We are a parcel service company that works in a housing district and builds its own field equipment. Our couriers spend most of their day walking the last few hundred metres. We need an electric pavement robot that takes a lockable two-compartment box from the depot to people's doors, one recipient to a compartment. It must set down and pick up the box unattended at our existing stations, which have no moving parts. Children and prams share the pavement, so anyone nearby must be able to stop it. With a dead battery, staff must still be able to open the box and tow the robot.

Our workshop does sheet metal, machining and assembly. Its lathe takes 500 mm between centres, and there is no money for injection moulds.

| Target | Value |
|---|---|
| Volume | 50 a year |
| Size, driving straight, lids shut | at most 1,200 x 750 x 1,150 mm |
| Turning on the spot | inside a 1,400 mm circle |
| Mass, empty | at most 160 kg |
| Payload | 30 kg, 15 kg a compartment |
| Largest parcel, each compartment | 450 x 350 x 300 mm |
| Speed; slope | at least 6 km/h; 15% |
| Rough paving | all wheels carry with one raised 60 mm |
| Ground clearance | at least 100 mm |
| Electrical system | 48 V; about 1,300 W rated, all drives together |
| Running time | 4 h |
| Recharge on our 500 W inductive floor plates | at most 3 h |
| Weather | IP65, -10 to 40 °C |
| Emergency stop | ISO 13850 |
| Station | two fixed pads 600 mm long and 30 mm thick, 270 to 320 mm either side of the centreline, tops 586 mm above ground |
| Build cost | at most €30,000 |

# The design

Axes: x forward, y left, z up from the ground under the box's middle. Sizes in mm.

**What the route asks**

1. I size for 160 + 30 = 190 kg, or 466 N a wheel. A 15% slope pulls 190 x 9.81 x 0.148 = 276 N. Rolling at an assumed 3% adds 56 N. That is 332 N, or 14 N m at each of four 340 wheels.

**Turning within 1,400**

2. Every wheel drives and steers. Skid steering loses: at a friction of 0.8 the tyres resist a spin with 1,491 N x 0.26 m = 388 N m, which asks 59 N m of each wheel. Steering the front pair alone loses too: at 45° and a 520 wheelbase the circle exceeds 1,600.

3. Each wheel has a 0.75 N m, 235 W motor and a 25:1 planetary gearbox: 17 N m after losses, 49 peak. At 3,000 rpm that is 120 rpm at the wheel, 7.7 km/h. A 1.5 N m spring-applied brake on the motor shaft holds 1.5 x 25 / 0.17 = 220 N a wheel, 880 N in all.

4. The hub runs in two 6006 bearings of its own, so the gears take no road load. The tyre's middle lies over the outer one. A side skid of 373 N at 170 gives 63 N m, or 1.4 kN across the 44 between them.

5. One crossed roller ring, 55 x 120 x 15, carries each steered unit. The same skid acts 366 below it, and the wheel's load 30 beside its axis: 2 x 151 N m / 85 mm = 3.6 kN. With the direct loads that is about 4.1, against 29.5 kN static.

6. Turning a standing tyre takes about 0.8 x 466 N x 35 mm = 13 N m, to be tested. An 80 W gearmotor gives 7.5 N m; a 20-tooth pinion on a 60-tooth gear makes that 20 N m after losses. A slip ring allows endless steering.

**Rough paving under a level box**

7. A rigid frame would lift a wheel. Springs that keep half a wheel's load at 60 of warp need 233 N / 15 mm = 15.5 N/mm. They sink 4.7 under the payload, and point 11 leaves only 6.5 over the station's pads. So each side's wheels sit on a rocker, and hydraulic cylinders make one rocker tilt up as the other tilts down. One wheel up 60 tilts each by 3.3°. Rubber buffers touch at 7.3°.

8. Both oil circuits are shut, with a disc-spring accumulator on each, so no valve can leave an offset. A 30 K change should pitch the body about 0.16°, an estimate to be tested.

9. Both rockers turn on one 30 stainless axle. Half the robot, 930 N, acts at the tyres' middles, 123 outside its support: 114 N m. A side skid of 746 N, 376 below it, adds 280 N m. Together they give 149 MPa, against about 190 at yield.

**A battery between sweeping wheels**

10. Boards and computers fill the frame's tub, so the 8.2 kg battery hangs in a keel below it. Each drive sweeps a radius of 186 about an axis 250 from the centreline. A keel 116 wide leaves 6 on each side. The charging pickup under it is the lowest point, at 112.

**Lifting a box over fixed pads**

11. The robot drives in with the deck up, draws its latches, lowers the deck and drives out. A stroke of 50 puts the box's lowest edge, its light strip, 6.5 over the pads. Lowered, the highest deck pin passes 7 under that strip. The deck ends 8 inside the pads, the scanners' tops at 538 pass 18 under them, and the key locks lie beyond their ends.

12. Four screw jacks would need synchronising. One self-locking 1,000 N actuator turns two crank shafts joined by a tie rod, and their rollers run in four slotted lifters. The rising deck draws 0.43 m² x 12 mm/s = 5.2 l/s of air through a filter breather. I estimate 720 N in all, to be measured.

13. Spring bolts catch mushroom pins on deck and lids, so everything stays shut without power. A key lock under each compartment draws either bolt by cable.

**Seeing and stopping**

14. Two 270° safety scanners at opposite corners see all round above the chassis, and a camera looks through the nose. A soft pad on each scanner stops the lift at a touch. One stop button sits in the tail and one in the nose; with the tail's alone, someone at the nose would have to reach round the robot. The nose's sits in a cup, so that its head ends level with the box's edge. Buttons, scanners and pads feed a safety controller, which cuts drive power and brake coils. A socket takes outside 24 V to free the brakes for towing.

15. Down a 15% slope the motors return up to (276 - 56) x 2.14 = 470 W. Two 10 Ω resistors can draw 2 x 56² / 10 = 627 W, so they keep up; each then averages 235 W of its rated 300. Their heat sinks stand outside the keel; bare, at an estimated 0.35 K/W in the wind of driving, they would rise about 80 K, to some 120 °C on a 40 °C day, and burn a child's hand. So a guard of slotted sheet covers each, 5 off the fins' tips and 2 off their ends, with air slots 4 wide. It slows the air, so the sink runs hotter than bare; how hot sink and guard then run is to be tested.

**Metal for the mass, plastic for the cost**

16. The frame is welded aluminium. The top plate alone weighs about 4.4 kg; steel of the same 4 thickness would weigh 12.8.

17. With no injection moulds, long covers are ASA sheet bent hot, and the corners and the nose's stop cup are printed. Box feet, caps and lids are vacuum-formed, with 2° of draft on feet and caps. The liners are rotomoulded shut, and their mouths cut afterwards.

**Cables and hoses**

18. Unit cables leave the tub beside the rocker pivots, where movement is least, and follow the beams. Below each slip ring one cable ends in a plug on the drive. Two 9 hoses cross through the tub.

**Making**

- Frame, keel, deck, box base, resistor guards: laser-cut, bent where needed; holes and threads finished flat, before welding. Jig mandrels line up the frame's bores.
- Legs, steering housings, pivot blocks, the frame's anchor arms: milled 6061. Rocker beams: laser-cut, then milled.
- Hubs, shafts, drive housings: turned. The 597 rocker axle exceeds the lathe, so it is ground bar, sawn, ground to length and tapped in a jig.
- Steering gears and pinions: hobbed 42CrMo4, induction-hardened.
- Rims: spun, with the tyre's seat turned.
- Bought: tyres, motors, gearboxes, brakes, bearings, slip rings, cylinders, actuator, battery, supplies, computers, scanners, locks.

**Assembly and service**

1. Build the box on a station.
2. Weld and coat the frame; bond in the axle; screw the loaded keel under it.
3. Fit boards, computers, sensors, cranks and actuator.
4. Bolt two drive units under each rocker; slide the rockers on; pin the cylinders; fill and bleed the oil with the frame level.
5. Fit steering motors from above, then hoods, lifters and deck.
6. Fit covers and fairings, then wheels. The finished chassis takes the box from below, with the latches drawn.
7. A wheel comes off by three cover screws and five M8. Boards and steering motors need the deck off: eight screws above and, with the rear apron removed, four below.

**Check**

- Size: met, 1,040 x 670 x 1,010 of 1,200 x 750 x 1,150. As they steer round, the tyres swing out to about 860 wide, so narrow gates are driven straight.
- Turning circle: met, 1,192 of 1,400.
- Mass: to be weighed. The module budget is 120 kg, but the parts add up to about 137.
- Payload: drives are sized for it; lift to be tested.
- Parcel: met; mouth 510 x 400, over 360 deep, for 450 x 350 x 300.
- Speed and slope: met by rating, 7.7 km/h against 6 and 17 N m against 14. Peak torque is there only up to about half of top speed.
- Rough paving: met, 3.3° of 7.3°. Beyond 4° the front arch brushes bend against the tyres.
- Ground clearance: met, 112 against 100.
- Electrical system: met, 48 V; wheels 4 x 235, steering 4 x 80 and lift 48 make 1,308 W.
- Running time: to be tested. 1,200 Wh allows 300 W on average; electronics and brakes take about 120.
- Recharge: to be tested; 1,200 Wh / 480 W = 2.5 h with the electronics asleep. Awake they take about 84 W of it, which makes 3.03 h, so a sleep mode must be worked out.
- IP65: missed by the box. On a station, holes 30 wide in its base lie open under bare lock boards, which must be potted. The chassis is to be tested.
- Temperature: to be tested. Lithium-ion cells mustn't be charged below 0 °C, so the battery needs a heater, which isn't in the model.
- ISO 13850: missed. The stop buttons sit at 412 and 416, under the advised 600, on dark plastic instead of yellow, and none faces the sides. Higher ones in everyone's reach must be added, and all set on yellow.
- Dead battery: the keys open the box, and the socket frees the brakes. But there is no towing eye, nor a way to straighten the wheels; towing needs both.
- Station: met on new tyres, missed on worn ones; docking to be tested. The light strip's two leads would be pinched if they passed under the box's base over the pads, which reach out to 320. So they go straight down into the strip at y ±326, through notches that begin at 324, 4 outside the pads. Sideways the strip clears the pads' outer edges by only 3, so docking that closely is to be tested. The heights fit on level ground, though heat and a one-sided load may together take about 3 of the 6.5, an estimate. Wearing off the 3.5 of tread takes the rest, before any squash. So the strip must move up to the base's underside, which gives 9.5 more.
- Cost: not costed; prices and hours for 50 a year must be worked out. The single lift actuator, laser-cut sheet and plastics without injection moulds serve it.
- Weak spots: low obstacles beside and behind the robot lie under the scan plane, and ahead only the camera looks low, which doesn't feed the safety controller. A crawling child could be run over, so safety-rated sensors must watch the ground on all four sides before release. This need is missed: which sensors, where they sit and how far they must see for the robot to stop in time have to be worked out, and the model doesn't have them.

design.py (build123d, millimetres) builds the pieces and their assembly, and ends with product, the parts list, where each made piece names the folder of its shop programs. Its other words: bodies: what moves as one, the first standing still; joins: how the copies of a body hold; joints: a tree, each at 0 in the pose drawn; stops: copies that meet at the end of a range; loops: pins that close a linkage; couples: gears, screws, belts and cables; rolls: how it runs on the floor; cables: drawn only; order: each copy with the way it comes from, and how far; show: about six seconds of the product at work; along: threaded on before the wire is fixed; bends: pressed aside as the other moves; carries: the load of its use; yearly: how many are made in a year; spec: the ratings, loads, sizes and flows of such a product; drives: what moves each axis; tools: tool points with their payload. Part 1 of 6:

FILE: design.py
"""Four-wheeled pavement parcel carrier: four steer-drive units on two hydraulically linked rockers, a lifting deck and an exchangeable two-section box."""
import functools
import math

from build123d import *


# ---- Running gear
FRONT_X, REAR_X, STEER_Y = 302, -218, 250  # steering axes
PIVOT_X, PIVOT_Z = (FRONT_X + REAR_X) / 2, 376  # rocker axle
HALF_BASE = (FRONT_X - REAR_X) / 2
ROCK = 8  # degrees each way
TYRE_D, TYRE_W, TYRE_SHOULDER = 340, 90, 22
AXLE_Z = TYRE_D / 2
SCRUB = 30  # steering axis to the tyre's middle
CORNERS = [(FRONT_X, 1), (REAR_X, 1), (FRONT_X, -1), (REAR_X, -1)]
WHEEL_TURN = [145, 170, 188, 280]  # where each cover's inset points
RIM_D, RIM_T, RIM_DEPTH, RIM_R, RIM_BORE = 250, 4, 78, 8, 50
RIM_LIP_D, SEAT_T, SEAT_L, SEAT_RAMP = 272, 2.5, 56, 5  # the rim's flange, and the turned seat before it
BEAD_GRIP, BEAD_SQUEEZE, BEAD_HEEL = 4, 1, 10  # the tyre's bore, true to 2, is stretched on the seat and squeezed from both sides
CLAMP_BORE, CLAMP_T, CLAMP_PCD, CLAMP_SCREWS = 200, 2.5, 216, 8
WHEEL_PCD, WHEEL_SCREWS = 80, 5
COVER_D, COVER_H, COVER_T, COVER_DISH, COVER_RING = 256, 9, 2.7, 3.3, 15
COVER_PCD, COVER_HOLES, COVER_SCREWS = 176, 12, 3  # the inset lies over one hole, and every fourth takes a screw
INSET_L, INSET_W, INSET_T, INSET_BACK = 132, 56, 3.5, 27

# ---- Hub drive: stations along the wheel's axis, outward from the steering axis
LEG_OUT, LEG_T, LEG_R, LEG_TOP_W = -20, 26, 56, 76
LEAD_W, LEAD_END, LEG_SLOT_W, LEG_SLOT_H = 8, 48, 22, 22  # the wheel's cable runs inward in a groove above the tyre; its plug passes the leg's slot
LEAD_D, CLIP_Z, CLIP_W, CLIP_T, CLIP_UP, CLIP_SCREW_X = 7, 298, 12, 1.6, 5.8, 12
SOCKET_H, SOCKET_THREAD, WHEEL_PLUG_D, WHEEL_PLUG_L, WHEEL_PLUG_AT, WHEEL_PLUG_LAP = 25, 15, 19, 42, 12, 10
LEG_IN = LEG_OUT - LEG_T
LEG_SCREWS = [(s * x, y) for s in (-1, 1) for x, y in ((20, -39.5), (31, -26.5))]
LEG_POCKET_W, LEG_POCKET_H, LEG_POCKET_AT, LEG_POCKET_DEEP = 62, 82, 101, 20
WHEEL_BEARING = (30, 55, 13)  # 6006
SEAT_GRIP, RING_GRIP, SHAFT_PLAY = 0.02, 0.01, 0.02  # interference of the wheel's outer rings (N7) and of inner rings (k5); gearbox and brake disc slide on their keyed shafts
SPACER_L = 31
HUB_SPIGOT_D, HUB_SPIGOT_L, HUB_BARREL_D, HUB_FLANGE_D, HUB_FLANGE_T, HUB_PCD = 64, 8, 66, 106, 9, 88
BEARING_END = 2 * WHEEL_BEARING[2] + SPACER_L  # from the leg's outer face
HUB_HOUSING_L, SEAL_D, SEAL_W = 70, 40, 7
WEB_AT = 62  # the rim's inner face on the hub
CLAMP_AT = WEB_AT + RIM_T + CLAMP_T
COVER_AT = CLAMP_AT + 0.5
WHEEL_FLANGE_D, WHEEL_FLANGE_T, STUB_D, STUB_L = 98, 8, 20, 30
HUB_HOLLOW_D, HUB_HOLLOW_L, HUB_WINDOW_D, HUB_WINDOW_PCD = 20, 70, 16, 72
WHEEL_KEY, ROTOR_KEY, BRAKE_KEY = (6, 20, 3.5), (3, 10, 1.8), (2, 8, 1.2)  # DIN 6885: width, length, depth in the shaft
WHEEL_KEY_AT, ROTOR_KEY_AT, BRAKE_KEY_AT = -20, -7, 50
DRIVE_D, TIE_PCD, GEARBOX_L, GEARBOX_PILOT, MOTOR_PILOT, WHEEL_RATIO = 96, 84, 40, 50, 60, 25
STATOR_D, STACK_L, STATOR_BORE, ROTOR_BORE, STACK_AT = 70, 10, 51, 40, 16
MOTOR_L, SHIELD_T, SHIELD_SPIGOT, LEAD_R = 38, 7, 3, 31
MOTOR_BEARING = (12, 28, 8)  # 6001
MOTOR_SEAT, WAVE_WASHER = MOTOR_BEARING[1] + 0.01, (27.6, 23, 0.3, 1.4)  # H7: the outer rings slide, and a wave washer preloads them
BRAKE_D, BRAKE_L, BRAKE_PCD, BRAKE_BORE = 56, 29, 48, 8
ENCODER_D, ENCODER_L = 30, 10
CAN_D, CAN_L, CAN_FLANGE_T, SOCKET_AT, SOCKET_FLAT = 74, 51, 5, 41, 35
MOTOR_AT = GEARBOX_L - LEG_IN  # inward from the steering axis
BRAKE_AT = MOTOR_AT + MOTOR_L + SHIELD_T

# ---- Steering head
SWIVEL_Z, SWIVEL_D, SWIVEL_T, SWIVEL_BORE = 345, 128, 14, 40
V_RING_D, V_RING_W, V_RING_BODY, V_RING_SECTION = 116, 8, 6, 6.5  # V-120L: seat 115 to 125, fitted 8 wide, its lip on a face from 121 to 136
SLEW = (55, 120, 15)  # crossed roller ring: the inner ring is tapped M5, the outer one counterbored
SLEW_PITCH, SLEW_TRACK = 85, 6 * 0.707  # the rollers' circle, and half the width of their track
SLEW_Z, SLEW_INNER_PCD, SLEW_OUTER_PCD, SLEW_HOLES, SLEW_SINK, UNIT_PCD = SWIVEL_Z + SWIVEL_T, 65, 105, 8, 5.4, 112
MODULE, GEAR_TEETH, PINION_TEETH, GEAR_T, BACKLASH = 1.5, 60, 20, 12, 0.06
GEAR_Z = SLEW_Z + SLEW[2]
PINION_AT = MODULE * (GEAR_TEETH + PINION_TEETH) / 2
PINION_Z, PINION_L, PINION_BORE, PINION_SCREW_AT = GEAR_Z + 1, 21, 10, 16.5
PINION_KEY, PINION_KEY_AT = (3, 16, 1.8), -12  # DIN 6885
HEAD_Z, HEAD_H, HEAD_R, HEAD_WALL, CHAMBER_D = SLEW_Z - 1, 42, 68, 7, 95
V_RING_AT = HEAD_Z - V_RING_W - SWIVEL_Z
HEAD_LOBE_W, HEAD_LOBE_L, HEAD_SPIGOT_D, HEAD_SPIGOT_H, HEAD_BORE, PINION_ROOM = 70, 84, 60, 4, 40.4, 35
GEARMOTOR_D, GEARMOTOR_L, GEARMOTOR_EARS = 42, 95, [(-26, -68), (26, -68)]
SLIP_PCD, SLIP_HEAD_H, SLIP_SEAL, SLIP_SEAL_AT = 50, 24, (37, 2), -6
READER_AT, READER_SCREWS, READER_BORE, READER_SEAL = 42, [(-11, 36), (11, 36)], 8, (5, 1.5)
LEAD_IN_ANGLE, READER_LEAD_IN, SLIP_LEAD_IN = 18, 1.6, 2  # ISO 3601-2: each bore's mouth is 0.4 or more wider than the O-ring on its plug

# ---- Rockers and hydraulics
BEAM_Z, BEAM_T, BEAM_W, BEAM_L = HEAD_Z + HEAD_H, 20, 116, 652
BEAM_WINDOW_AT, BEAM_WINDOW_Y, BEAM_WINDOW_L, BEAM_WINDOW_W = 96, 8, 98, 60
END_WINDOW_AT, END_WINDOW_Y, END_WINDOW_L, END_WINDOW_W = 176, 15, 34, 46
DRAIN_D, DRAIN_Z = 6, 4.5  # it empties the wells round slip ring and encoder lead
BLOCK_L, BLOCK_W, BLOCK_H, BLOCK_SCREWS = 72, 92, 48, [(x, y) for x in (-27, 27) for y in (-30, 30)]
BLOCK_FOOT_L, BLOCK_PIN_X, BLOCK_PIN_D, BLOCK_PIN_L = 48, 29, 6, 30  # two spring pins hold the beam square to the axle
AXLE_D, BUSH_D, BUSH_L, BUSH_FLANGE_T, END_PLAY = 30, 34, 26, 2, 0.3
AXLE_SEAT = AXLE_D + 0.3  # welded on a mandrel, the four seats line up within 0.2, and epoxy fills the rest
AXLE_HALF = STEER_Y + BLOCK_W / 2 + BUSH_FLANGE_T + END_PLAY
ROD_PIN_X, ANCHOR_Z, EYE_W, PIN_L, CYLINDER_PIN_D = 80, 262, 14, 16, 12
PIN_SUNK = 14  # the cylinder pins' shoulders stand in bored sockets, so that their necks take no bending
ARM_W, ARM_T, ARM_BOSS_D = 44, 15, 28
ROD_PIN_Z, PIN_Y = BEAM_Z + BEAM_T / 2, STEER_Y - BEAM_W / 2
CYLINDER_L = math.hypot(ROD_PIN_X, ROD_PIN_Z - ANCHOR_Z)
CYLINDER_LEAN = math.degrees(math.atan2(ROD_PIN_X, ROD_PIN_Z - ANCHOR_Z))
BARREL_D, BARREL_END, PORTS, PORT_OUT = 32, 112, (28, 85), 36
MAKE_UP_AT, MAKE_UP, MAKE_UP_SCREWS = (170, 378), (40, 40, 34), [(0, -14), (0, 14)]
BUFFER_D, BUFFER_H, BUFFER_X, BUFFER_Y = 25, 8, 305, 231  # on the beam's ends, squeezed by a quarter at the end of the rocker's travel
BUFFER_STUD, BUFFER_STUD_L = 6, 18

# ---- Frame
TUB_X, TUB_Y, TUB_Z, SIDE_T, CROSS_T, FLOOR_T, TOP_T = 385, 136, 355, 6, 6, 4, 4  # a raised tyre steers through under its edges
FLOOR_Z, WING_Y, WING_Z, LOBE_W, LOBE_R = TUB_Z + FLOOR_T, 302, 410, 130, 28
ARM_REACH = PIN_Y - PIN_L - TUB_Y - SIDE_T
CABLE_HOLE_D, CABLE_HOLE_X, CABLE_HOLE_Z = 28, 58, 430
END_Y, END_Z, THIN_Y, THIN_Z = 62, 416, 88, 442  # glands in the cross plates: for scanners, camera and stop button, and for the thin leads of antennas and pads
END_HOLES = [(s * y, z) for y, z in ((END_Y, END_Z), (THIN_Y, THIN_Z)) for s in (-1, 1)]
NOSE_GLAND = (0, 452)  # in the front plate only, above the camera: for the nose's stop button
# The deck draws 310 litres of air a minute as it lifts. The breather passes them at 0.2 kPa: 85 N, and with load and seals 720 of the actuator's 1000
BREATHER_Z, BREATHER_D, BREATHER_L, BREATHER_HOOD_D, BREATHER_HOOD_H = 420, 63, 19, 76, 18
DRAINS, DRAIN_HOLE = [(5, -118), (5, 118)], 10
SIDE_BORES = [(5, -5, 7), (-5, -5, 4), (0, -10.5, 3), (5, 5, 6), (-5, 5, 4), (10.5, 0, 3)]  # motor, encoder and Hall sensors: of the wheel, then of the steering
HOOD_L, HOOD_W, HOOD_H, HOOD_T, HOOD_FLANGE, HOOD_FLANGE_T, HOOD_SCREW_X = 96, 54, 66, 2, 10, 4, 63
HATCH_X = 372
BRACKET_W, BRACKET_H, BRACKET_L, BRACKET_T, BRACKET_HOLES, BRACKET_UP = 66, 48, 84, 3, 20, 32
KEEL_X, KEEL_Y, KEEL_Z, KEEL_T, KEEL_FLANGE, BEND_R = 358, 58, 128, 2.5, 26, 3
GASKET_T, GASKET_GAP, SEAL_RING_W, KEEL_SPACER_D, BONDED_T = 3, 2, 5, 10, 1  # foam, and the gap that hard stops leave it; bonded seals
KEEL_TOP, VENT = TUB_Z - GASKET_GAP, (250, 300, 12)
KEEL_SCREWS = [(x, y) for y in (-74, 74) for x in (-335, -185, -60, 180, 335)]
FEED_HOLE, KEEL_RING_T = (74, 0, 28), 4
FEED_BORES = [(4, 5, 9), (-6, 6, 5), (-7, -3, 5), (2, -7, 4), (8, -4, 4)]  # 48 V, 24 V, 12 V, the contactors' coils and the towing socket
KEY_Z, TOW_Z, PANEL_HOLE, TOW_HOLE = 312, 270, 22.3, 16.2  # main switch and towing socket, in the keel's front, reached from under the nose
HOSE_Y = 104

# ---- Skin
HALF_L, HALF_W, CORNER_R, SKIN_T, BEVEL, FLANGE_W = 510, 335, 65, 4, 12, 32
BAND_TOP, BAND_Z, ARCH_Z, SEAM, END_W = 468, 380, 405, 1, 235
TOP_Z = BAND_TOP + TOP_T
FRONT_SEAM = [(250, BAND_TOP + 1), (250, 450), (214, 415), (247, BAND_Z)]
REAR_SEAM = [(-258, ARCH_Z), (-242, 431), (-268, 450), (-268, BAND_TOP + 1)]
SIDE_LEG = [(90, 253), (76, 253), (64, 290), (158, 378), (130, ARCH_Z)]
SIDE_EDGE = [FRONT_SEAM[-1], *SIDE_LEG, REAR_SEAM[0]]
REAR_LEG = [(-366, ARCH_Z), (-392, 376), (-357, 329), (-381, 309), (-446, BAND_Z)]
LEG_BEVEL, LEG_BLEND = 2.5, 12  # along the legs and the arch between them; the bevel is as wide as the wall allows
CHANNEL_Z, CHANNEL_DEEP, CHANNEL_FLANK, CHANNEL_X, CHANNEL_Y = (404, 432), 1.6, 4, 400, 246  # a shallow channel runs round each corner
DARK_T, DARK_LAP, BOND, ARCH_R = 3, 14, 0.15, 184
FRONT_RAKE, FRONT_SKIRT_Z, REAR_RAKE, REAR_SKIRT_Z = 12, 282, 25, 305
OVAL, OVAL_DEEP, REAR_OVAL = (54, 18), 1.2, (88, 319)  # two oval recesses lie low in each dark end
FRONT_OVAL = (242, 322)
# All fairings are fast to the frame. The front ones are cut back round a raised and steered tyre, and a strip brush forms the arch's edge there
RAISED = Vector(PIVOT_X, STEER_Y, PIVOT_Z) + Vector(HALF_BASE, 0, AXLE_Z - PIVOT_Z).rotate(Axis.Y, -ROCK)
ARCH_SEAM_X, FLANK_R, BRUSH_Z, BRUSH_T, BRUSH_LAP, BRUSH_R = FRONT_SEAM[2][0], 172, 305, 1.5, 10, 182
NOSE_Z, NOSE_TIP_W, NOSE_TAPER = 245, 142, 129
NOSE_RETURN, CHIN_W, CHIN_SCREWS = 32, 100, [(462, y) for y in (-70, 0, 70)]  # the nose's lower edge is turned back, and screwed under a stay
STAY_T, STAY_R, STAY_FOOT_W, STAY_WEB, STAY_FOOT, STAY_SCREWS = 4, 6, 30, (450, 474), (360, 404), [(y, z) for y in (-80, 80) for z in (372, 395)]
PANEL = [(130, 438), (112, BAND_Z), (88, 305)]  # half width and height of the camera window
STOP_Z, STOP_X, STOP_W, STOP_TOP_W, STOP_TOP, STOP_PANEL_W = 412, -476, 86, 48, 446, 120
NOSE_STOP, STOP_CUP_D, STOP_CUP_LIP_D = (481, -174, 416), 56, 68  # the second button's seat, beside the camera window; its head ends level with the box's edge
SKIN_SCREW_IN, SIDE_SCREWS, CORNER_SCREWS, NOSE_SCREWS, TAIL_SCREWS = 21, (-140, 0, 190), (-300, -410, 358, 415), (-215, -110, 110, 215), (-215, -135, 135, 215)
SKIN_HOLE, SOFT_WASHER_T = 6, 2  # the covers grow and shrink under rubber-faced washers
APRON_Z, APRON_H, APRON_W, APRON_BACK, APRON_HOLES = 125, 137, 158, -430, [(-30, 160), (30, 160)]
SCANNER_AT, SCANNER_Z, SCANNER_D, SCANNER_HEAD_D, SCANNER_TOP = (445, 268), 415, 84, 100, 518
PAD_T, PAD_HOLE = 20, 12  # each scanner's top is a soft sensing pad: a touch stops the lift within 1, and the box's hard base stays 34 off
CAMERA_Z, LENS_Y, LENS_Z, LENS_D = 392, 34, 414, 26

# ---- Deck and lift
DECK_Z, DECK_T, DECK_LIP = 549, 3, 11  # the deck ends just outside its skirt
CORE_X, CORE_Y, CORE_CUT, CORE_T, CORE_GAP, COAMING_TOP, SKIRT_Z = 429, 251, 75, 2, 6, 539, 497
UNDER_DECK, WIPER_Z, WIPER_T, WIPER_LAP, WIPER_PRESS = DECK_Z - 7, 476, 1.5, 10, 0.6
LIFT, CRANK_R, CRANK_T, CRANK_Y, CRANK_Z, CRANK_X, CRANK_SHAFT_D = 50, 70, 8, TUB_Y - 22, 445, (300, -165), 20
CRANK_PIN_L, TIE_ROD_T, TIE_ROD_W = 10, 8, 14
CRANK_END = TUB_Y + SIDE_T + 1.5 - CRANK_PIN_L
CRANK_REACH = math.sqrt(CRANK_R**2 - (LIFT / 2) ** 2)
ROLLER_D, ROLLER_W, ACTUATOR_L, LUG_T, LIFT_PIN_D = 19, 11, 160, 15, 10
ROLLER_STUD, ROLLER_THREAD, ROLLER_SEAT, ROLLER_WASHER = 20, 10, 8.02, (21, 8.4, 4)  # KR19: a plain 8 h7 shank in a reamed hole, and a nut
PUSH_X, PUSH_Z = CRANK_X[0] - LIFT / 2, CRANK_Z + CRANK_REACH
LIFTER_T, LIFTER_Y, LIFTER_SCREW_X, SLOT_L, SLOT_H = 10, CRANK_Y - 7, 20, 26, ROLLER_D + 0.4
LIFTER_Z = CRANK_Z - LIFT / 2 + (ROLLER_D - SLOT_H) / 2
LIFTERS = [(x - (CRANK_R + CRANK_REACH) / 2, s * LIFTER_Y) for x in CRANK_X for s in (1, -1)]
TIE_T, TIE_W, TIE_DROP, TIE_BOSS_D, PILOT_HOLE = 3, 22, 8, 48, 34
PILOTS = [(x, 0) for x, _ in LIFTERS[::2]]
POSTS = [(x, y) for x in (-404, 404) for y in (-110, 110)]
POST_D, POST_Z, SLEEVE_SCREW_Y = 16, BAND_TOP - LIFT - 1, 18
SLEEVE_FOOT, POST_SEAL_D, POST_SEAL_W, POST_SEAL_PRESS = 12, 24, 5, 0.6  # the sleeves stand on sealant
CONES = [(x, y) for x in (-350, 350) for y in (-200, 200)]
CONE_D, CONE_H = 36, 16
# The antennas stand in the open on the top plate's ends, under the scan plane and below all goods. Under a box, the receivers in its caps give the position
ANTENNAS, ANTENNA_D, ANTENNA_H, BOX_SENSOR_AT = [(468, -160), (-468, 160)], 50, 12, (0, 70)
# The latches stand beside the lifters, where the base lies on the deck. A box that is set down aslant has left the pins there before its bolts lose their power and spring shut
LATCH_W, LATCH_D, LATCH_H, LATCH_Y, LATCH_SCREW_X, LATCH_FOOT_X, LATCH_FOOT_T = 42, 26, 42, 80, 15, 30, 3
DECK_PIN_PLAY, STRIKER_PLAY = 1, 0.3  # between bolt and head; the deck pin's leaves room for the base's coat, thickness and bow
BOLT_W, BOLT_H, BOLT_RAMP, BOLT_OUT, BOLT_AT, BOLT_THROW = 8, 6, 5, 13, 1, 11  # what it catches meets the ramp

# ---- Box
# The base stands out beyond the deck, and a station's pads take it from y 270 to 320, 586 above the floor: the robot drives in with the deck up,
# draws the latches, lowers the deck and drives out under the box. The pads lie clear of the key locks
BASE_Z, BASE_T, BASE_L, BASE_W, BASE_R = DECK_Z + DECK_T, 2.5, 1028, 658, 54
STRIP_W, STRIP_H, DRIVER, DRIVER_Y = 6, 12, (42, 26, 39), 317
BOX_Z, BOX_TOP, BOX_L, BOX_W, BOX_AT, BOX_BEVEL, BOX_R, WALL_T = BASE_Z + BASE_T, 1010, 514, 664, 263, 50, 23, 3
WALL_Z, WALL_TOP, LAP, DRAFT, EDGE_R = 663, 876, 15, 2, 8
TAB_W, TAB_TIP_W, TAB_H = 175, 145, 29
EYE = [(75, 815), (255, 815), (255, 853), (75, 833)]
PANE_L, PANE_H, PANE_Y, PANE_Z = 196, 54, 165, 833
BUTTON_Z = 846
WELL_Z, RIM_W, NOTCH_W, NOTCH_TOP_W = 970, 20, 152, 186
MOUTH_L, MOUTH_W, LINER_L, LINER_W, LINER_T, LINER_STEP, LINER_FOOT = 400, 510, 430, 540, 3, 48, 55  # takes goods of 390 x 500 x 330
FOOT_SCREWS = [(x, y) for x in (-150, 150) for y in (-297, 297)]
FOOT_PLAY, FOOT_HOLE = 0.8, (255, BOX_Z + 14, 6)  # wall and cap lift off the foot as one; the hole is for the light strip's lead
CAP_BRACKET_T, CAP_BRACKET_H, CAP_SCREW_X, CAP_SCREW_Z = 2, 32, 65, 945  # they are screwed on from inside the liner
LINER_SCREWS = [(x, y) for x in (-187, 187) for y in (-200, 200)]
LID_GAP, LID_T, LID_L, LID_W, LID_CROWN, GRIP_L, GRIP_Y = 3, 3, 436, 556, 26, 220, 318
HINGE_Y, HINGE_Z, HINGE_FOOT_X, HINGE_LEAF_X, HINGE_LEAF_Y, LID_OPEN = -286, 982, 27, 10, -270, 114  # an open lid rests on the cap's rim
HINGES = [(x, HINGE_Y) for x in (-130, 0, 130)]
LOCK_Y, STRIKER_D, STRIKER_NECK, STRIKER_HOLE, LID_SEAL_T = 297, 24, 12, 30, 4.5
STRIKER_PLATE = (100, 30, 3)  # its stud is flush, so that nothing on the lid can be unscrewed
PULL_H, PULL_OUT = 22, 18  # its edge is bent up and out as the lid's grip, with this much room for the fingers
# Each section has a key lock under the base's overhang, reached on the deck and on a station, with or without power.
# Turned one way it draws the lid's bolt, the other way the box's latch, through two sheathed cables; it stays where it is turned
RELEASE_AT, RELEASE_D, RELEASE_FLATS, RELEASE_L = (90, 295), 19, 16, 36
RECEIVER, RECEIVER_AT = (36, 36, 14), (-99, 292)  # under the cap's plastic, above the goods
LOCK_X = STRIKER_NECK / 2 + 1 + BOLT_OUT + LATCH_D / 2

# ---- Electrics
BOARD_T, STANDOFF_L, BIG_PLUG_H, PLUG_H, SMALL_PLUG_H = 1.6, 10, 14.8, 12.8, 6
# Two sockets are of one kind and size only where their pins are alike too
SERVO_PLUGS = {"supply": (-19, -27), "motor": (-14, 27), "encoder": (23, 31), "halls": (8, 31)}
BIG_PLUG_PEGS = [(-10.87, -3.175), (10.87, -3.175)]  # Molex Mega-Fit, six ways
DRIVE_ROWS, DRIVE_COLUMNS = (39, 13, -39, -13), (12, 29)  # the power board's plugs: a row for each corner, for its wheel and its steering
POWER_PLUGS = {"48 V": (-29, 0), "24 V": (-31, 21), "12 V": (-31, -21), "safety": (-33, 39), "computer": (-30, -41), "switch": (-33, 56), "router": (-33, -60), "lift": (14, -61),
               "brakes": (-33, 78), "tow": (-22, 90), "lift sensor": (-6, 92), "box sensor": (10, 92), "front box": (33, 80), "rear box": (33, 65)}
LOCK_PLUGS = {"strip": (-18, 21), "button": (0, 21), "lock": (18, 21), "latch": (-18, -21), "receiver": (18, -21)}
CONTACT_D, CONTACT_H, CONTACT_SEAL = 26, 8, (26, 14, 4)  # foam, squeezed by a quarter between board and block
SERVO_BOARD, POWER_BOARD, LOCK_BOARD, BOARD_INSET = (80, 72), (76, 196), (76, 52), 4
SERVO_AT = [(s * x, y) for s in (1, -1) for x in (246, 330) for y in (-38, 38)]
POWER_AT, POWER_PROPS, LOCK_BOARD_AT = (162, 0), [(0, 24), (0, -28)], (-40, 215)  # two more posts stand under the fuses
COMPUTER_AT, SAFETY_AT, SWITCH_AT, ROUTER_AT = (-110, 0), (-8, 0), (-92, 106), (-92, -106)
COMPUTER, SAFETY, NETWORK = (110, 124, 52), (46, 100, 60), (110, 54, 30)
PORT, COMPUTER_PORTS = (14, 16, 8), [(26, 51), (26, -51), (42, 0)]  # RJ45 sockets, all in top faces: to switch, router and safety controller
SWITCH_PORTS, ROUTER_PORT, SAFETY_PORT = [(4, 0), (24, 0)], (24, 0), (-12, 0)  # the switch's second goes to the camera
BATTERY, BATTERY_X, BATTERY_SCREWS = (300, 104, 150), -180, [(x, y) for x in (-120, 110) for y in (-30, 30)]
CAPACITOR, CAPACITOR_X = (140, 100, 120), 250
CHARGER, CHARGER_AT, SUPPLY, SUPPLY_X, SUPPLY_Z = (140, 90, 40), (70, 200), (110, 44, 32), (-60, -200), 312
DRIVE_SUPPLY, DRIVE_SUPPLY_AT = (170, 80, 32), (100, 300)
# A brake resistor on each side of the keel, between the wheels, 8 of air off its wall. In the wind of driving a bare sink has 0.35 K/W, and rises 80 K at 235 W; under its guard it runs hotter
RESISTOR, RESISTOR_Z, RESISTOR_LEAD = (140, 70, 12), 196, (160, 220, 10)
COOLER_L, COOLER_W, COOLER_T, COOLER_OFF, COOLER_STUD_L, FINS, FIN_T, FIN_H, FIN_PITCH = 180, 124, 4, 20, 35, 12, 1.6, 30, 8
COOLER_STUDS = [(x, y) for x in (-75, 75) for y in (-54, 54)]
# A slotted guard keeps fingers off each hot sink and its resistor. At the end of the rocker's travel a steered drive passes its corners by 3
GUARD_T, GUARD_GAP, GUARD_OFF, GUARD_SLOT, GUARD_SPACER_L = 1.5, 2, 4, 4, 35
GUARD_TOP = COOLER_OFF + COOLER_T + GUARD_SPACER_L + GUARD_T
PICKUP_RING = (20, 2)  # O-ring round its lead
PICKUP_D, PICKUP_T, PICKUP_LEAD_Y, PICKUP_SCREWS = 180, 16, -20, [(x, y) for x in (-60, 60) for y in (-30, 30)]

EDGE_BREAK = 0.3  # on the cut edges of plates and blocks that a hand meets, before the coat
PITCH = {3: 0.5, 4: 0.7, 5: 0.8, 6: 1, 8: 1.25, 10: 1.5}
CLEAR = {3: 3.4, 4: 4.5, 5: 5.5, 6: 6.6, 8: 9, 10: 11}
SINK = {5: 10, 6: 11, 8: 15}
SHOULDERS = {10: (8, 13, 6.25, 2.8, 16, 7, 5), 12: (10, 16, 7.9, 3, 18, 8, 6)}  # ISO 7379: thread and its length, neck and its length, head and its height, key
UP, DOWN = (Align.CENTER, Align.CENTER, Align.MIN), (Align.CENTER, Align.CENTER, Align.MAX)


# ================================================================ Features
def tan(degrees):
    return math.tan(math.radians(degrees))


def circle(pcd, count, start=0):
    """Points on a bolt circle."""
    return [(pcd / 2 * math.cos(a), pcd / 2 * math.sin(a)) for a in (math.radians(start + 360 * k / count) for k in range(count))]


def face(origin, outward, x_dir=None):
    """A work plane whose z points out of the metal."""
    return Plane(origin, x_dir or ((0, 1, 0) if outward[0] else (1, 0, 0)), outward)


def level(z, way=1):
    return face((0, 0, z), (0, 0, way))


def holes(plane, points, d, depth):
    with Locations(plane), Locations(*points):
        Cylinder(d / 2, depth, align=DOWN, mode=Mode.SUBTRACT)


def tapped(plane, points, m, depth):
    """Blind threads, drilled three pitches deeper."""
    holes(plane, points, m, depth)
    holes(plane, points, m - PITCH[m], depth + 3 * PITCH[m])


def counterbored(plane, points, m, depth):
    holes(plane, points, CLEAR[m], depth)
    holes(plane, points, SINK[m], m + 0.5)


def seal_lead_in(plane, points, d, length):
    """The cone at a bore's mouth that squeezes an O-ring as it goes in."""
    with Locations(plane), Locations(*points):
        Cone(d / 2, d / 2 + length * tan(LEAD_IN_ANGLE), length, align=DOWN, mode=Mode.SUBTRACT)


def section(points, ease=0.5):
    """Half section of a turned piece, from (diameter, z) anticlockwise; square outside corners get a lead-in."""
    corners = [Vector(d / 2, z) for d, z in points]
    outline = []
    for before, p, after in zip(corners[-1:] + corners, corners, corners[1:] + corners[:1]):
        a, b = before - p, after - p
        if ease and p.X and a.cross(b).Z < 0 and abs(a.dot(b)) < 1e-6 and min(a.length, b.length) > 3.2 * ease:
            outline += [p + a.normalized() * ease, p + b.normalized() * ease]
        else:
            outline.append(p)
    with BuildSketch(Plane.XZ) as half:
        Polygon(*outline, align=None)
    return half.sketch


def tube(outside, bore, z0, z1, ease=0):
    return section([(bore, z0), (outside, z0), (outside, z1), (bore, z1)], ease)


def outline(points, plane=Plane.XY, radius=0):
    turning = sum(p[0] * q[1] - q[0] * p[1] for p, q in zip(points, [*points[1:], points[0]]))
    with BuildSketch(plane) as flat:
        Polygon(*(points if turning > 0 else points[::-1]), align=None)
        if radius:
            fillet(flat.vertices(), radius)
    return flat.sketch


def rounded(length, width, radius, z=0, at=(0, 0)):
    with BuildSketch(Plane.XY.offset(z)) as flat:
        with Locations(at):
            RectangleRounded(length, width, radius)
    return flat.sketch


def bent(points, thickness, radius, plane=Plane.XY):
    """Section of a bent sheet, from its middle line and the inner radius."""
    with BuildSketch(plane) as flat:
        with BuildLine():
            FilletPolyline(*points, radius=radius + thickness / 2)
        trace(line_width=thickness)
    return flat.sketch


def both_sides(half):
    """An outline from its right half."""
    return [*half, *[(-u, v) for u, v in half[::-1]]]


def key_seat(shaft_d, key, z):
    """The floor of a keyway on the +x side of a shaft along z."""
    return Plane((shaft_d / 2 - key[2], 0, z), (0, 0, 1), (1, 0, 0))


def keyway(shaft_d, key, z):
    with BuildSketch(key_seat(shaft_d, key, z)) as slot:
        SlotOverall(key[1], key[0])
    extrude(slot.sketch, amount=key[0], mode=Mode.SUBTRACT)


def hub_keyway(shaft_d, key, z0, z1):
    with Locations((0, 0, z0)):
        Box(shaft_d / 2 + key[0] - key[2] + 0.25, key[0], z1 - z0, align=(Align.MIN, Align.CENTER, Align.MIN), mode=Mode.SUBTRACT)


def involute(teeth, z):
    """Outline of a 20 degree spur gear with a tooth on +x."""
    pitch_r, pressure = MODULE * teeth / 2, math.radians(20)
    base, tip, root = pitch_r * math.cos(pressure), pitch_r + MODULE, pitch_r - 1.25 * MODULE
    roll = lambda r: math.tan(a := math.acos(min(base / r, 1))) - a
    half = lambda r: (math.pi * MODULE / 2 - BACKLASH) / (2 * pitch_r) + roll(pitch_r) - roll(r)
    at = lambda r, a: (r * math.cos(a), r * math.sin(a))
    radii = [root + (tip - root) * k / 5 for k in range(6)]
    with BuildSketch(Plane.XY.offset(z)) as wheel:
        with BuildLine():
            for k in range(teeth):
                a, step = 2 * math.pi * k / teeth, 2 * math.pi / teeth
                Spline(*[at(r, a - half(r)) for r in radii])
                Line(at(tip, a - half(tip)), at(tip, a + half(tip)))
                Spline(*[at(r, a + half(r)) for r in radii[::-1]])
                Line(at(root, a + half(root)), at(root, a + step - half(root)))
        make_face()
    return wheel.sketch


def board_holes(size):
    return [(x * (size[0] / 2 - BOARD_INSET), y * (size[1] / 2 - BOARD_INSET)) for x in (-1, 1) for y in (-1, 1)]


def moved(points, at):
    return [(x + at[0], y + at[1]) for x, y in points]


def opposite(points):
    """The points and their like, turned half round."""
    return [*points, *[(-x, -y) for x, y in points]]


def feet(size, along):
    """Screws in the two feet of a cased module."""
    reach = size[along] / 2 + 7
    return [(s * reach, 0) if along == 0 else (0, s * reach) for s in (-1, 1)]


def pair(reach):
    return [(-reach, 0), (reach, 0)]


# ================================================================ Wheel
def make_tyre():
    side, bore, rebate = TYRE_W / 2, RIM_D - BEAD_GRIP, RIM_LIP_D + 2
    outer, inner = WEB_AT + RIM_T - SCRUB + BEAD_SQUEEZE, WEB_AT + 2 * RIM_T - RIM_DEPTH - SCRUB - BEAD_SQUEEZE
    with BuildPart() as tyre:
        half = section([(bore, inner), (rebate, inner), (rebate, -side), (TYRE_D, -side), (TYRE_D, side), (rebate, side), (rebate, outer), (bore, outer)], 0)
        with BuildSketch(Plane.XZ) as profile:
            add(Plane.XZ.to_local_coords(half))
            fillet(profile.vertices().group_by(Axis.X)[-1], TYRE_SHOULDER)
            fillet(profile.vertices().group_by(Axis.X)[0].sort_by(Axis.Y)[0], BEAD_HEEL)
            with Locations(*[(TYRE_D / 2, z) for z in (-18, 18)]):
                Rectangle(7, 4, mode=Mode.SUBTRACT)  # tread grooves
        revolve(axis=Axis.Z)
    return tyre.part


def rim_section():
    mid, lip = RIM_D / 2 - SEAT_T + RIM_T / 2, RIM_DEPTH - 1.5 * RIM_T
    spun = RIM_D + 2 * (RIM_T - SEAT_T)
    with BuildSketch(Plane.XZ) as half:
        add(bent([(RIM_BORE / 2 + 0.1, -RIM_T / 2), (mid, -RIM_T / 2), (mid, lip), (RIM_LIP_D / 2, lip)], RIM_T, RIM_R))
        add(outline([(RIM_D / 2, -RIM_T), (spun / 2, -RIM_T), (spun / 2, SEAT_L + SEAT_RAMP), (RIM_D / 2, SEAT_L)]), mode=Mode.SUBTRACT)
    return half.sketch


def make_rim():
    """z = 0 is the web's inner face; the barrel rises along +z to its flange."""
    with BuildPart() as rim:
        revolve(rim_section(), Axis.Z)
        holes(level(0), circle(WHEEL_PCD, WHEEL_SCREWS), CLEAR[8], RIM_T)
        holes(level(0), circle(CLAMP_PCD, CLAMP_SCREWS), 4, RIM_T)
        holes(level(0), circle(COVER_PCD, COVER_SCREWS, 60), 4.2, RIM_T)  # clinch standoffs
    return rim.part


def make_clamp_ring():
    """Screwed down on the rim's web, it presses the tyre against the rim's flange."""
    with BuildPart() as ring:
        revolve(tube(RIM_LIP_D, CLAMP_BORE, 0, CLAMP_T), Axis.Z)
        holes(level(CLAMP_T), circle(CLAMP_PCD, CLAMP_SCREWS), CLEAR[4], CLAMP_T)
    return ring.part


def wheel_dish(inside=0.0, below=0.0):
    """The wheel cover as a solid, drawn in by inside: a raised ring round a flat face."""
    r, top, flat = COVER_D / 2 - inside, COVER_H - inside, COVER_H - COVER_DISH - inside
    with BuildPart() as dish:
        with BuildSketch(Plane.XZ) as half:
            slope = COVER_D / 2 - COVER_RING + inside * tan(13.3)
            Polygon((0, -below), (r + below * tan(5), -below), (r - top * tan(5), top), (slope + 2 * COVER_DISH, top), (slope, flat), (0, flat), align=None)
            fillet(half.vertices().group_by(Axis.Y)[-1].sort_by(Axis.X)[-1], 5.5 - inside)
        revolve(axis=Axis.Z)
    return dish.part


def make_wheel_cover():
    with BuildPart() as cover:
        add(wheel_dish())
        add(wheel_dish(COVER_T, 1), mode=Mode.SUBTRACT)
        holes(level(COVER_H - COVER_DISH), circle(COVER_PCD, COVER_HOLES)[1:], 3.6, COVER_T)
    return cover.part


def make_wheel_inset():
    with BuildPart() as inset:
        with BuildSketch() as flat:
            with Locations((INSET_L / 2 - INSET_BACK, 0)):
                Rectangle(INSET_L, INSET_W)
            fillet(flat.vertices().group_by(Axis.X)[0], 22)
            fillet(flat.vertices().group_by(Axis.X)[-1], 6)
        extrude(amount=INSET_T)
        chamfer(inset.edges().group_by(Axis.Z)[-1], 1.5)
        extrude(rounded(72, 28, 6, INSET_T - 1.5, (48, 0)), amount=2, mode=Mode.SUBTRACT)
    return inset.part


# ================================================================ Hub drive
def make_wheel_hub():
    """z = 0 lies in the leg's outer face."""
    d, web = WHEEL_BEARING[0] + RING_GRIP, WEB_AT - LEG_OUT
    with BuildPart() as hub:
        revolve(section([(0, -5 - STUB_L), (STUB_D - SHAFT_PLAY, -5 - STUB_L), (STUB_D - SHAFT_PLAY, -5), (d, -5), (d, -1.6), (28.6, -1.6), (28.6, 0), (d, 0),  # groove to DIN 471
                         (d, BEARING_END), (SEAL_D, BEARING_END), (SEAL_D, web - WHEEL_FLANGE_T), (WHEEL_FLANGE_D, web - WHEEL_FLANGE_T),
                         (WHEEL_FLANGE_D, web), (RIM_BORE, web), (RIM_BORE, web + RIM_T), (HUB_HOLLOW_D, web + RIM_T), (HUB_HOLLOW_D, web - HUB_HOLLOW_L), (0, web - HUB_HOLLOW_L - 0.3 * HUB_HOLLOW_D)]), Axis.Z)
        holes(level(web), circle(WHEEL_PCD, WHEEL_SCREWS), 8, WHEEL_FLANGE_T)
        holes(level(web), circle(HUB_WINDOW_PCD, WHEEL_SCREWS, 180 / WHEEL_SCREWS), HUB_WINDOW_D, WHEEL_FLANGE_T)
        keyway(STUB_D, WHEEL_KEY, WHEEL_KEY_AT)
    return hub.part


def make_hub_housing():
    bore = WHEEL_BEARING[1] - SEAT_GRIP
    with BuildPart() as housing:
        revolve(section([(47, -HUB_SPIGOT_L), (HUB_SPIGOT_D - 0.04, -HUB_SPIGOT_L), (HUB_SPIGOT_D - 0.04, 0), (HUB_FLANGE_D, 0), (HUB_FLANGE_D, HUB_FLANGE_T),
                         (HUB_BARREL_D, HUB_FLANGE_T), (HUB_BARREL_D, HUB_HOUSING_L), (bore, HUB_HOUSING_L),
                         (bore, BEARING_END + 2.15), (58, BEARING_END + 2.15), (58, BEARING_END), (bore, BEARING_END), (bore, 0), (47, 0)]), Axis.Z)  # groove to DIN 472
        holes(level(HUB_FLANGE_T), circle(HUB_PCD, 4, 45), CLEAR[6], HUB_FLANGE_T)
    return housing.part


def make_bearing_spacer():
    with BuildPart() as spacer:
        revolve(tube(38, WHEEL_BEARING[0] + 0.2, 0, SPACER_L, 0.5), Axis.Z)
    return spacer.part


def make_carrier_leg():
    """The wheel's axis is z, from the inner face; y points up to the swivel flange."""
    top = SWIVEL_Z - AXLE_Z
    with BuildPart() as leg:
        with BuildSketch() as flat:
            with BuildLine():
                touch = math.atan2(top, LEG_TOP_W / 2) - math.acos(LEG_R / math.hypot(top, LEG_TOP_W / 2))
                x, y = LEG_R * math.cos(touch), LEG_R * math.sin(touch)
                Polyline((x, y), (LEG_TOP_W / 2, top), (-LEG_TOP_W / 2, top), (-x, y))
                ThreePointArc((-x, y), (0, -LEG_R), (x, y))
            make_face()
            Circle(GEARBOX_PILOT / 2, mode=Mode.SUBTRACT)
        extrude(amount=LEG_T)
        with BuildSketch(), Locations((0, top)):
            SlotOverall(2 * LEG_SLOT_H, LEG_SLOT_W, rotation=90)
        extrude(amount=LEG_T, mode=Mode.SUBTRACT)  # the cable's way
        holes(level(LEG_T), [(0, 0)], HUB_SPIGOT_D, HUB_SPIGOT_L + 0.5)
        extrude(rounded(LEG_POCKET_W, LEG_POCKET_H, 10, LEG_T, (0, LEG_POCKET_AT)), amount=-LEG_POCKET_DEEP, mode=Mode.SUBTRACT)
        tapped(level(LEG_T), circle(HUB_PCD, 4, 45), 6, 14)
        tapped(level(0, -1), circle(TIE_PCD, 4), 5, 12)
        holes(level(LEG_T), [(CLIP_SCREW_X, CLIP_Z - AXLE_Z)], 5, LEG_T)
        tapped(face((0, top, 0), (0, 1, 0)), [(x, LEG_IN - y) for x, y in LEG_SCREWS], 6, 17)
    return leg.part


def make_gearbox_housing():
    """z runs inward from the leg, as for the motor's pieces."""
    with BuildPart() as housing:
        revolve(section([(35, -4), (GEARBOX_PILOT - 0.03, -4), (GEARBOX_PILOT - 0.03, 0), (DRIVE_D, 0), (DRIVE_D, GEARBOX_L), (MOTOR_PILOT, GEARBOX_L),
                         (MOTOR_PILOT, GEARBOX_L - 3.5), (19, GEARBOX_L - 3.5), (19, GEARBOX_L - 8), (71, GEARBOX_L - 8), (71, 6), (35, 6)]), Axis.Z)
        holes(level(GEARBOX_L), circle(TIE_PCD, 4), CLEAR[5], GEARBOX_L)
    return housing.part


def make_gearbox_output():
    """The last planet carrier with its keyed hollow shaft."""
    with BuildPart() as carrier:
        revolve(section([(STUB_D, -17), (34, -17), (34, 6.2), (70, 6.2), (70, 19), (14.4, 19), (14.4, 14), (0, 14), (0, 11), (STUB_D, 11)]), Axis.Z)
        hub_keyway(STUB_D, WHEEL_KEY, -17, 11)
    return carrier.part


def make_gearbox_input():
    """The first sun wheel with its keyed sleeve."""
    with BuildPart() as sun:
        revolve(section([(0, 14.4), (14, 14.4), (14, 19.4), (30, 19.4), (30, GEARBOX_L - 8.2), (18, GEARBOX_L - 8.2), (18, GEARBOX_L - 1), (10, GEARBOX_L - 1), (10, 25), (0, 25)]), Axis.Z)
        hub_keyway(10, ROTOR_KEY, 25, GEARBOX_L)
    return sun.part


def make_motor_housing():
    floor = 1 - WAVE_WASHER[3]
    with BuildPart() as housing:
        revolve(section([(22.6, -3), (MOTOR_PILOT - 0.04, -3), (MOTOR_PILOT - 0.04, 0), (DRIVE_D, 0), (DRIVE_D, MOTOR_L), (STATOR_D + 0.05, MOTOR_L),
                         (STATOR_D + 0.05, STACK_AT), (STATOR_D - 2, STACK_AT), (STATOR_D - 2, 9), (MOTOR_SEAT, 9), (MOTOR_SEAT, floor), (22.6, floor)]), Axis.Z)
        holes(level(MOTOR_L), circle(TIE_PCD, 4), CLEAR[5], MOTOR_L)
    return housing.part


def make_stator():
    with BuildPart() as stator:
        revolve(tube(STATOR_D, STATOR_BORE, 0, STACK_L), Axis.Z)
        with Locations((0, 0, STACK_L / 2)), PolarLocations(STATOR_BORE / 2, 18):
            Box(2.4, 1.2, STACK_L, mode=Mode.SUBTRACT)  # slot mouths
        for z in (-5, STACK_L):
            revolve(tube(STATOR_D - 4, STATOR_BORE + 2.6, z, z + 5), Axis.Z)  # end windings
    return stator.part


def make_rotor():
    with BuildPart() as rotor:
        revolve(tube(STATOR_BORE - 1.2, ROTOR_BORE, -2, STACK_L + 2), Axis.Z)
        with Locations((0, 0, STACK_L / 2)), PolarLocations(STATOR_BORE / 2 - 0.6, 20):
            Box(5, 0.5, STACK_L + 4, mode=Mode.SUBTRACT)  # between the magnets
    return rotor.part


def make_rotor_shaft():
    d, rear, end = MOTOR_BEARING[0] + RING_GRIP, MOTOR_L - SHIELD_SPIGOT, MOTOR_L + SHIELD_T + BRAKE_L + ENCODER_L - 2
    with BuildPart() as shaft:
        revolve(section([(0, -14), (10 - SHAFT_PLAY, -14), (10 - SHAFT_PLAY, 0), (d, 0), (d, 9), (16, 9), (16, STACK_AT - 5), (44, STACK_AT - 5), (44, STACK_AT - 2),
                         (ROTOR_BORE - 0.04, STACK_AT - 2), (ROTOR_BORE - 0.04, STACK_AT + STACK_L + 2), (16, STACK_AT + STACK_L + 2), (16, rear), (d, rear),
                         (d, rear + 9), (BRAKE_BORE - SHAFT_PLAY, rear + 9), (BRAKE_BORE - SHAFT_PLAY, end), (0, end)], 0.3), Axis.Z)
        keyway(10, ROTOR_KEY, ROTOR_KEY_AT)
        keyway(BRAKE_BORE, BRAKE_KEY, BRAKE_KEY_AT)
    return shaft.part


def make_end_shield():
    """Steel, since the brake's disc rubs on it."""
    seat, floor = MOTOR_SEAT, MOTOR_BEARING[2] - SHIELD_SPIGOT
    with BuildPart() as shield:
        revolve(section([(seat, -SHIELD_SPIGOT), (STATOR_D, -SHIELD_SPIGOT), (STATOR_D, 0), (DRIVE_D, 0), (DRIVE_D, SHIELD_T), (23, SHIELD_T), (23, floor), (seat, floor)]), Axis.Z)
        holes(level(SHIELD_T), circle(TIE_PCD, 4), CLEAR[5], SHIELD_T)
        holes(level(SHIELD_T), circle(BRAKE_PCD, 3, 90), 3, SHIELD_T + SHIELD_SPIGOT)
        holes(level(SHIELD_T), [(LEAD_R, 0)], 5.5, SHIELD_T + SHIELD_SPIGOT)  # the motor's leads
    return shield.part


def make_brake_body():
    with BuildPart() as body:
        revolve(section([(42, 0), (BRAKE_D, 0), (BRAKE_D, BRAKE_L), (10, BRAKE_L), (10, 11), (15, 11), (15, 5.2), (42, 5.2)]), Axis.Z)
        holes(level(BRAKE_L), circle(BRAKE_PCD, 3, 90), 3.2, BRAKE_L)
    return body.part


def make_brake_disc():
    with BuildPart() as disc:
        revolve(section([(BRAKE_BORE, 0.1), (41, 0.1), (41, 5), (14, 5), (14, 10), (BRAKE_BORE, 10)], 0), Axis.Z)
        hub_keyway(BRAKE_BORE, BRAKE_KEY, 0, 10)
    return disc.part


def make_motor_encoder():
    with BuildPart() as case:
        revolve(section([(15, 0), (ENCODER_D, 0), (ENCODER_D, ENCODER_L), (0, ENCODER_L), (0, ENCODER_L - 1.5), (15, ENCODER_L - 1.5)]), Axis.Z)
    return case.part


def make_encoder_magnet():
    with BuildPart() as magnet:
        revolve(tube(14, BRAKE_BORE + 0.04, 1, ENCODER_L - 2), Axis.Z)
    return magnet.part


def make_drive_cover():
    with BuildPart() as cover:
        revolve(section([(68, 0), (DRIVE_D, 0), (DRIVE_D, CAN_FLANGE_T), (CAN_D, CAN_FLANGE_T), (CAN_D, CAN_L), (0, CAN_L), (0, CAN_L - 3), (55, CAN_L - 3), (55, 33), (68, 33)]), Axis.Z)
        holes(level(CAN_FLANGE_T), circle(TIE_PCD, 4), CLEAR[5], CAN_FLANGE_T)
        with Locations((0, SOCKET_FLAT, SOCKET_AT - 10)):
            Box(CAN_D, 5, CAN_L, align=(Align.CENTER, Align.MIN, Align.MIN), mode=Mode.SUBTRACT)  # the socket's seat
        holes(face((0, SOCKET_FLAT, SOCKET_AT), (0, 1, 0)), [(0, 0)], 12, 14)  # M12 x 1.5
    return cover.part


def make_drive_socket():
    """It screws into the drive cover, and its mouth swivels to +x."""
    with BuildPart() as shell:
        revolve(section([(9, -8), (12, -8), (12, 0), (WHEEL_PLUG_D - 1, 0), (WHEEL_PLUG_D - 1, SOCKET_H + 8), (WHEEL_PLUG_D - 4, SOCKET_H + 9), (0, SOCKET_H + 9), (0, 12), (9, 12)]), Axis.Z)
        with Locations(face((0, 0, SOCKET_H), (1, 0, 0))):
            Cylinder(SOCKET_THREAD / 2, WHEEL_PLUG_AT + WHEEL_PLUG_LAP, align=UP)
    return shell.part


def make_drive_plug():
    with BuildPart() as shell:
        revolve(section([(SOCKET_THREAD, 0), (WHEEL_PLUG_D, 0), (WHEEL_PLUG_D, 20), (16, 21), (16, WHEEL_PLUG_L - 5), (11, WHEEL_PLUG_L), (0, WHEEL_PLUG_L), (0, WHEEL_PLUG_LAP), (SOCKET_THREAD, WHEEL_PLUG_LAP)]), Axis.Z)
    return shell.part

def make_cable_clip():
    """The cable runs along y."""
    with BuildPart() as clip:
        with BuildSketch(Plane.XZ):
            Rectangle(CLIP_SCREW_X + 6, CLIP_T, align=(Align.MIN, Align.MIN))
            with Locations((0, CLIP_UP)):
                Circle(CLIP_UP)
                Circle(LEAD_D / 2, mode=Mode.SUBTRACT)
        extrude(amount=CLIP_W / 2, both=True)
        holes(level(CLIP_T), [(CLIP_SCREW_X, 0)], 5.3, CLIP_T)
    return clip.part


# ================================================================ Steering head
INNER_HOLES, OUTER_HOLES = (circle(pcd, SLEW_HOLES, 180 / SLEW_HOLES) for pcd in (SLEW_INNER_PCD, SLEW_OUTER_PCD))
FLANGE_SCREWS = [(x, y) for x, y in INNER_HOLES if y > LEG_OUT]  # the leg covers the other two
UNIT_SCREWS = [(x, y) for x, y in circle(UNIT_PCD, 8) if abs(x) > 1]


def lead_groove():
    """Under the swivel flange, from the slip ring inward."""
    with BuildSketch() as groove:
        with Locations((0, -LEAD_END / 2)):
            SlotOverall(LEAD_END, LEAD_W, rotation=90)
    return groove.sketch


def make_swivel_flange():
    with BuildPart() as flange:
        revolve(section([(SWIVEL_BORE, 0), (SWIVEL_D, 0), (SWIVEL_D, V_RING_AT), (V_RING_D, V_RING_AT), (V_RING_D, SWIVEL_T - 2), (76, SWIVEL_T - 2), (76, SWIVEL_T),
                         (SLEW[0] - 0.03, SWIVEL_T), (SLEW[0] - 0.03, SWIVEL_T + 4), (SWIVEL_BORE, SWIVEL_T + 4)]), Axis.Z)
        counterbored(level(0, -1), [(x, -y) for x, y in FLANGE_SCREWS], 5, SWIVEL_T)
        holes(level(SWIVEL_T), LEG_SCREWS, CLEAR[6], SWIVEL_T)
        holes(level(SWIVEL_T), LEG_SCREWS, SINK[6], 8)
        extrude(lead_groove(), amount=LEAD_W, mode=Mode.SUBTRACT)
    return flange.part


def make_v_ring():
    with BuildPart() as ring:
        bore, back, lip = V_RING_D - 2.4, V_RING_D + 2 * V_RING_SECTION, V_RING_W + 0.8  # the housing bends it back
        revolve(section([(bore, 0), (back, 0), (back, 3), (V_RING_D + 7, 4.5), (back + 3, lip - 0.8), (back + 2, lip), (bore, V_RING_BODY)], 0), Axis.Z)
    return ring.part


def make_slew_outer():
    p, c = SLEW_PITCH + 0.5, SLEW[2] / 2
    with BuildPart() as ring:
        revolve(section([(p, 0), (SLEW[1], 0), (SLEW[1], SLEW[2]), (p, SLEW[2]), (p, c + SLEW_TRACK), (p + 2 * SLEW_TRACK, c), (p, c - SLEW_TRACK)], 0), Axis.Z)
        chamfer(ring.edges().filter_by(GeomType.CIRCLE).group_by(SortBy.RADIUS)[-1], 0.75)
        holes(level(SLEW[2]), circle(SLEW_OUTER_PCD, SLEW_HOLES), CLEAR[5], SLEW[2])
        holes(level(SLEW[2]), circle(SLEW_OUTER_PCD, SLEW_HOLES), 9.5, SLEW_SINK)
    return ring.part


def make_slew_inner():
    p, c = SLEW_PITCH, SLEW[2] / 2
    with BuildPart() as ring:
        revolve(section([(SLEW[0], 0), (p - 0.5, 0), (p - 0.5, c - SLEW_TRACK), (p, c - SLEW_TRACK), (p + 2 * SLEW_TRACK, c), (p, c + SLEW_TRACK), (p - 0.5, c + SLEW_TRACK),
                         (p - 0.5, SLEW[2]), (SLEW[0], SLEW[2])], 0), Axis.Z)
        chamfer(ring.edges().filter_by(GeomType.CIRCLE).group_by(SortBy.RADIUS)[0], 0.75)
        holes(level(SLEW[2]), circle(SLEW_INNER_PCD, SLEW_HOLES), 5, SLEW[2])
    return ring.part


def gear_blank():
    tip = MODULE * (GEAR_TEETH + 2)
    return section([(43, -4), (SLEW[0] - 0.03, -4), (SLEW[0] - 0.03, 0), (76, 0), (76, 1), (tip, 1), (tip, GEAR_T), (43, GEAR_T)], 0.3)


def make_steering_gear():
    with BuildPart() as gear:
        extrude(involute(GEAR_TEETH, -4), amount=GEAR_T + 4)
        revolve(gear_blank(), Axis.Z, mode=Mode.INTERSECT)
        counterbored(level(GEAR_T), INNER_HOLES, 5, GEAR_T)
    return gear.part


def pinion_blank():
    tip = MODULE * (PINION_TEETH + 2)
    return section([(PINION_BORE, 0), (tip, 0), (tip, GEAR_T), (24, GEAR_T), (24, PINION_L), (PINION_BORE, PINION_L)], 0.3)


def make_steering_pinion():
    with BuildPart() as pinion:
        extrude(involute(PINION_TEETH, 0), amount=PINION_L)
        revolve(pinion_blank(), Axis.Z, mode=Mode.INTERSECT)
        hub_keyway(PINION_BORE, PINION_KEY, 0, PINION_L)
        holes(face((12, 0, PINION_SCREW_AT), (1, 0, 0)), [(0, 0)], 5, 9)  # set screw on the key
    return pinion.part


def head_outline():
    with BuildSketch() as flat:
        Circle(HEAD_R)
        Rectangle(HEAD_LOBE_W, HEAD_LOBE_L, align=(Align.CENTER, Align.MAX))
        fillet(flat.vertices().filter_by(lambda v: v.Y < -1), 11)
    return flat.sketch


def make_steering_housing():
    seat = GEAR_Z - HEAD_Z
    with BuildPart() as housing:
        extrude(head_outline(), amount=HEAD_H)
        revolve(tube(HEAD_SPIGOT_D - 0.05, HEAD_BORE, HEAD_H, HEAD_H + HEAD_SPIGOT_H), Axis.Z)
        chamfer(housing.edges().group_by(Axis.Z)[-1].sort_by(SortBy.RADIUS)[-1], 0.5)
        holes(level(0, -1), [(0, 0)], SLEW[1] + 0.03, seat)
        holes(level(0, -1), [(0, 0)], CHAMBER_D, HEAD_H - HEAD_WALL)
        holes(level(HEAD_H), [(0, 0)], HEAD_BORE, HEAD_WALL)
        holes(level(HEAD_H), [(0, -PINION_AT)], PINION_ROOM, HEAD_H - seat + 2)
        tapped(level(seat, -1), OUTER_HOLES, 5, 13)
        tapped(level(HEAD_H), UNIT_SCREWS, 6, 14)
        tapped(level(HEAD_H), GEARMOTOR_EARS, 5, 12)
        holes(level(HEAD_H + HEAD_SPIGOT_H), circle(SLIP_PCD, 3, 30), 3, HEAD_WALL + HEAD_SPIGOT_H)
        holes(level(HEAD_H), READER_SCREWS, 3, HEAD_WALL)
        holes(level(HEAD_H), [(0, READER_AT)], READER_BORE, HEAD_WALL)
        seal_lead_in(level(HEAD_H - HEAD_WALL, -1), [(0, -READER_AT)], READER_BORE, READER_LEAD_IN)  # the encoder head goes in from the gear chamber
        seal_lead_in(level(HEAD_H + HEAD_SPIGOT_H), [(0, 0)], HEAD_BORE, SLIP_LEAD_IN)
    return housing.part


def make_gearmotor_case():
    with BuildPart() as case:
        revolve(section([(PINION_BORE + 0.2, -3), (PINION_ROOM - 0.04, -3), (PINION_ROOM - 0.04, 0), (GEARMOTOR_D, 0), (GEARMOTOR_D, 46), (GEARMOTOR_D - 4, 46), (GEARMOTOR_D - 4, 49),
                         (GEARMOTOR_D, 49), (GEARMOTOR_D, GEARMOTOR_L), (0, GEARMOTOR_L), (0, 10.2), (PINION_BORE + 0.2, 10.2)]), Axis.Z)
        ears = moved(GEARMOTOR_EARS, (0, PINION_AT))
        with BuildSketch():
            with Locations((0, ears[0][1])):
                SlotCenterToCenter(2 * ears[1][0], 12)
            Circle(GEARMOTOR_D / 2 - 2, mode=Mode.SUBTRACT)
        extrude(amount=6)
        holes(level(6), ears, CLEAR[5], 6)
    return case.part


def make_gearmotor_shaft():
    with BuildPart() as shaft:
        revolve(section([(0, PINION_Z - BEAM_Z), (PINION_BORE - 0.02, PINION_Z - BEAM_Z), (PINION_BORE - 0.02, 10), (0, 10)]), Axis.Z)
        keyway(PINION_BORE, PINION_KEY, PINION_KEY_AT)
    return shaft.part


def ring_groove(bore, ring, z):
    """In a plug, for an O-ring (inside, cord) that the bore squeezes by a fifth."""
    return tube(bore + 1, bore - 1.6 * ring[1], z - 0.7 * ring[1], z + 0.7 * ring[1])


def make_slip_ring_stator():
    with BuildPart() as stator:
        revolve(section([(24.4, -38), (40, -38), (40, 0), (58, 0), (58, 3), (40, 3), (40, SLIP_HEAD_H), (0, SLIP_HEAD_H), (0, 10.2), (24.4, 10.2)]), Axis.Z)
        holes(level(3), circle(SLIP_PCD, 3, 30), CLEAR[3], 3)
        revolve(ring_groove(HEAD_BORE, SLIP_SEAL, SLIP_SEAL_AT), Axis.Z, mode=Mode.SUBTRACT)
    return stator.part
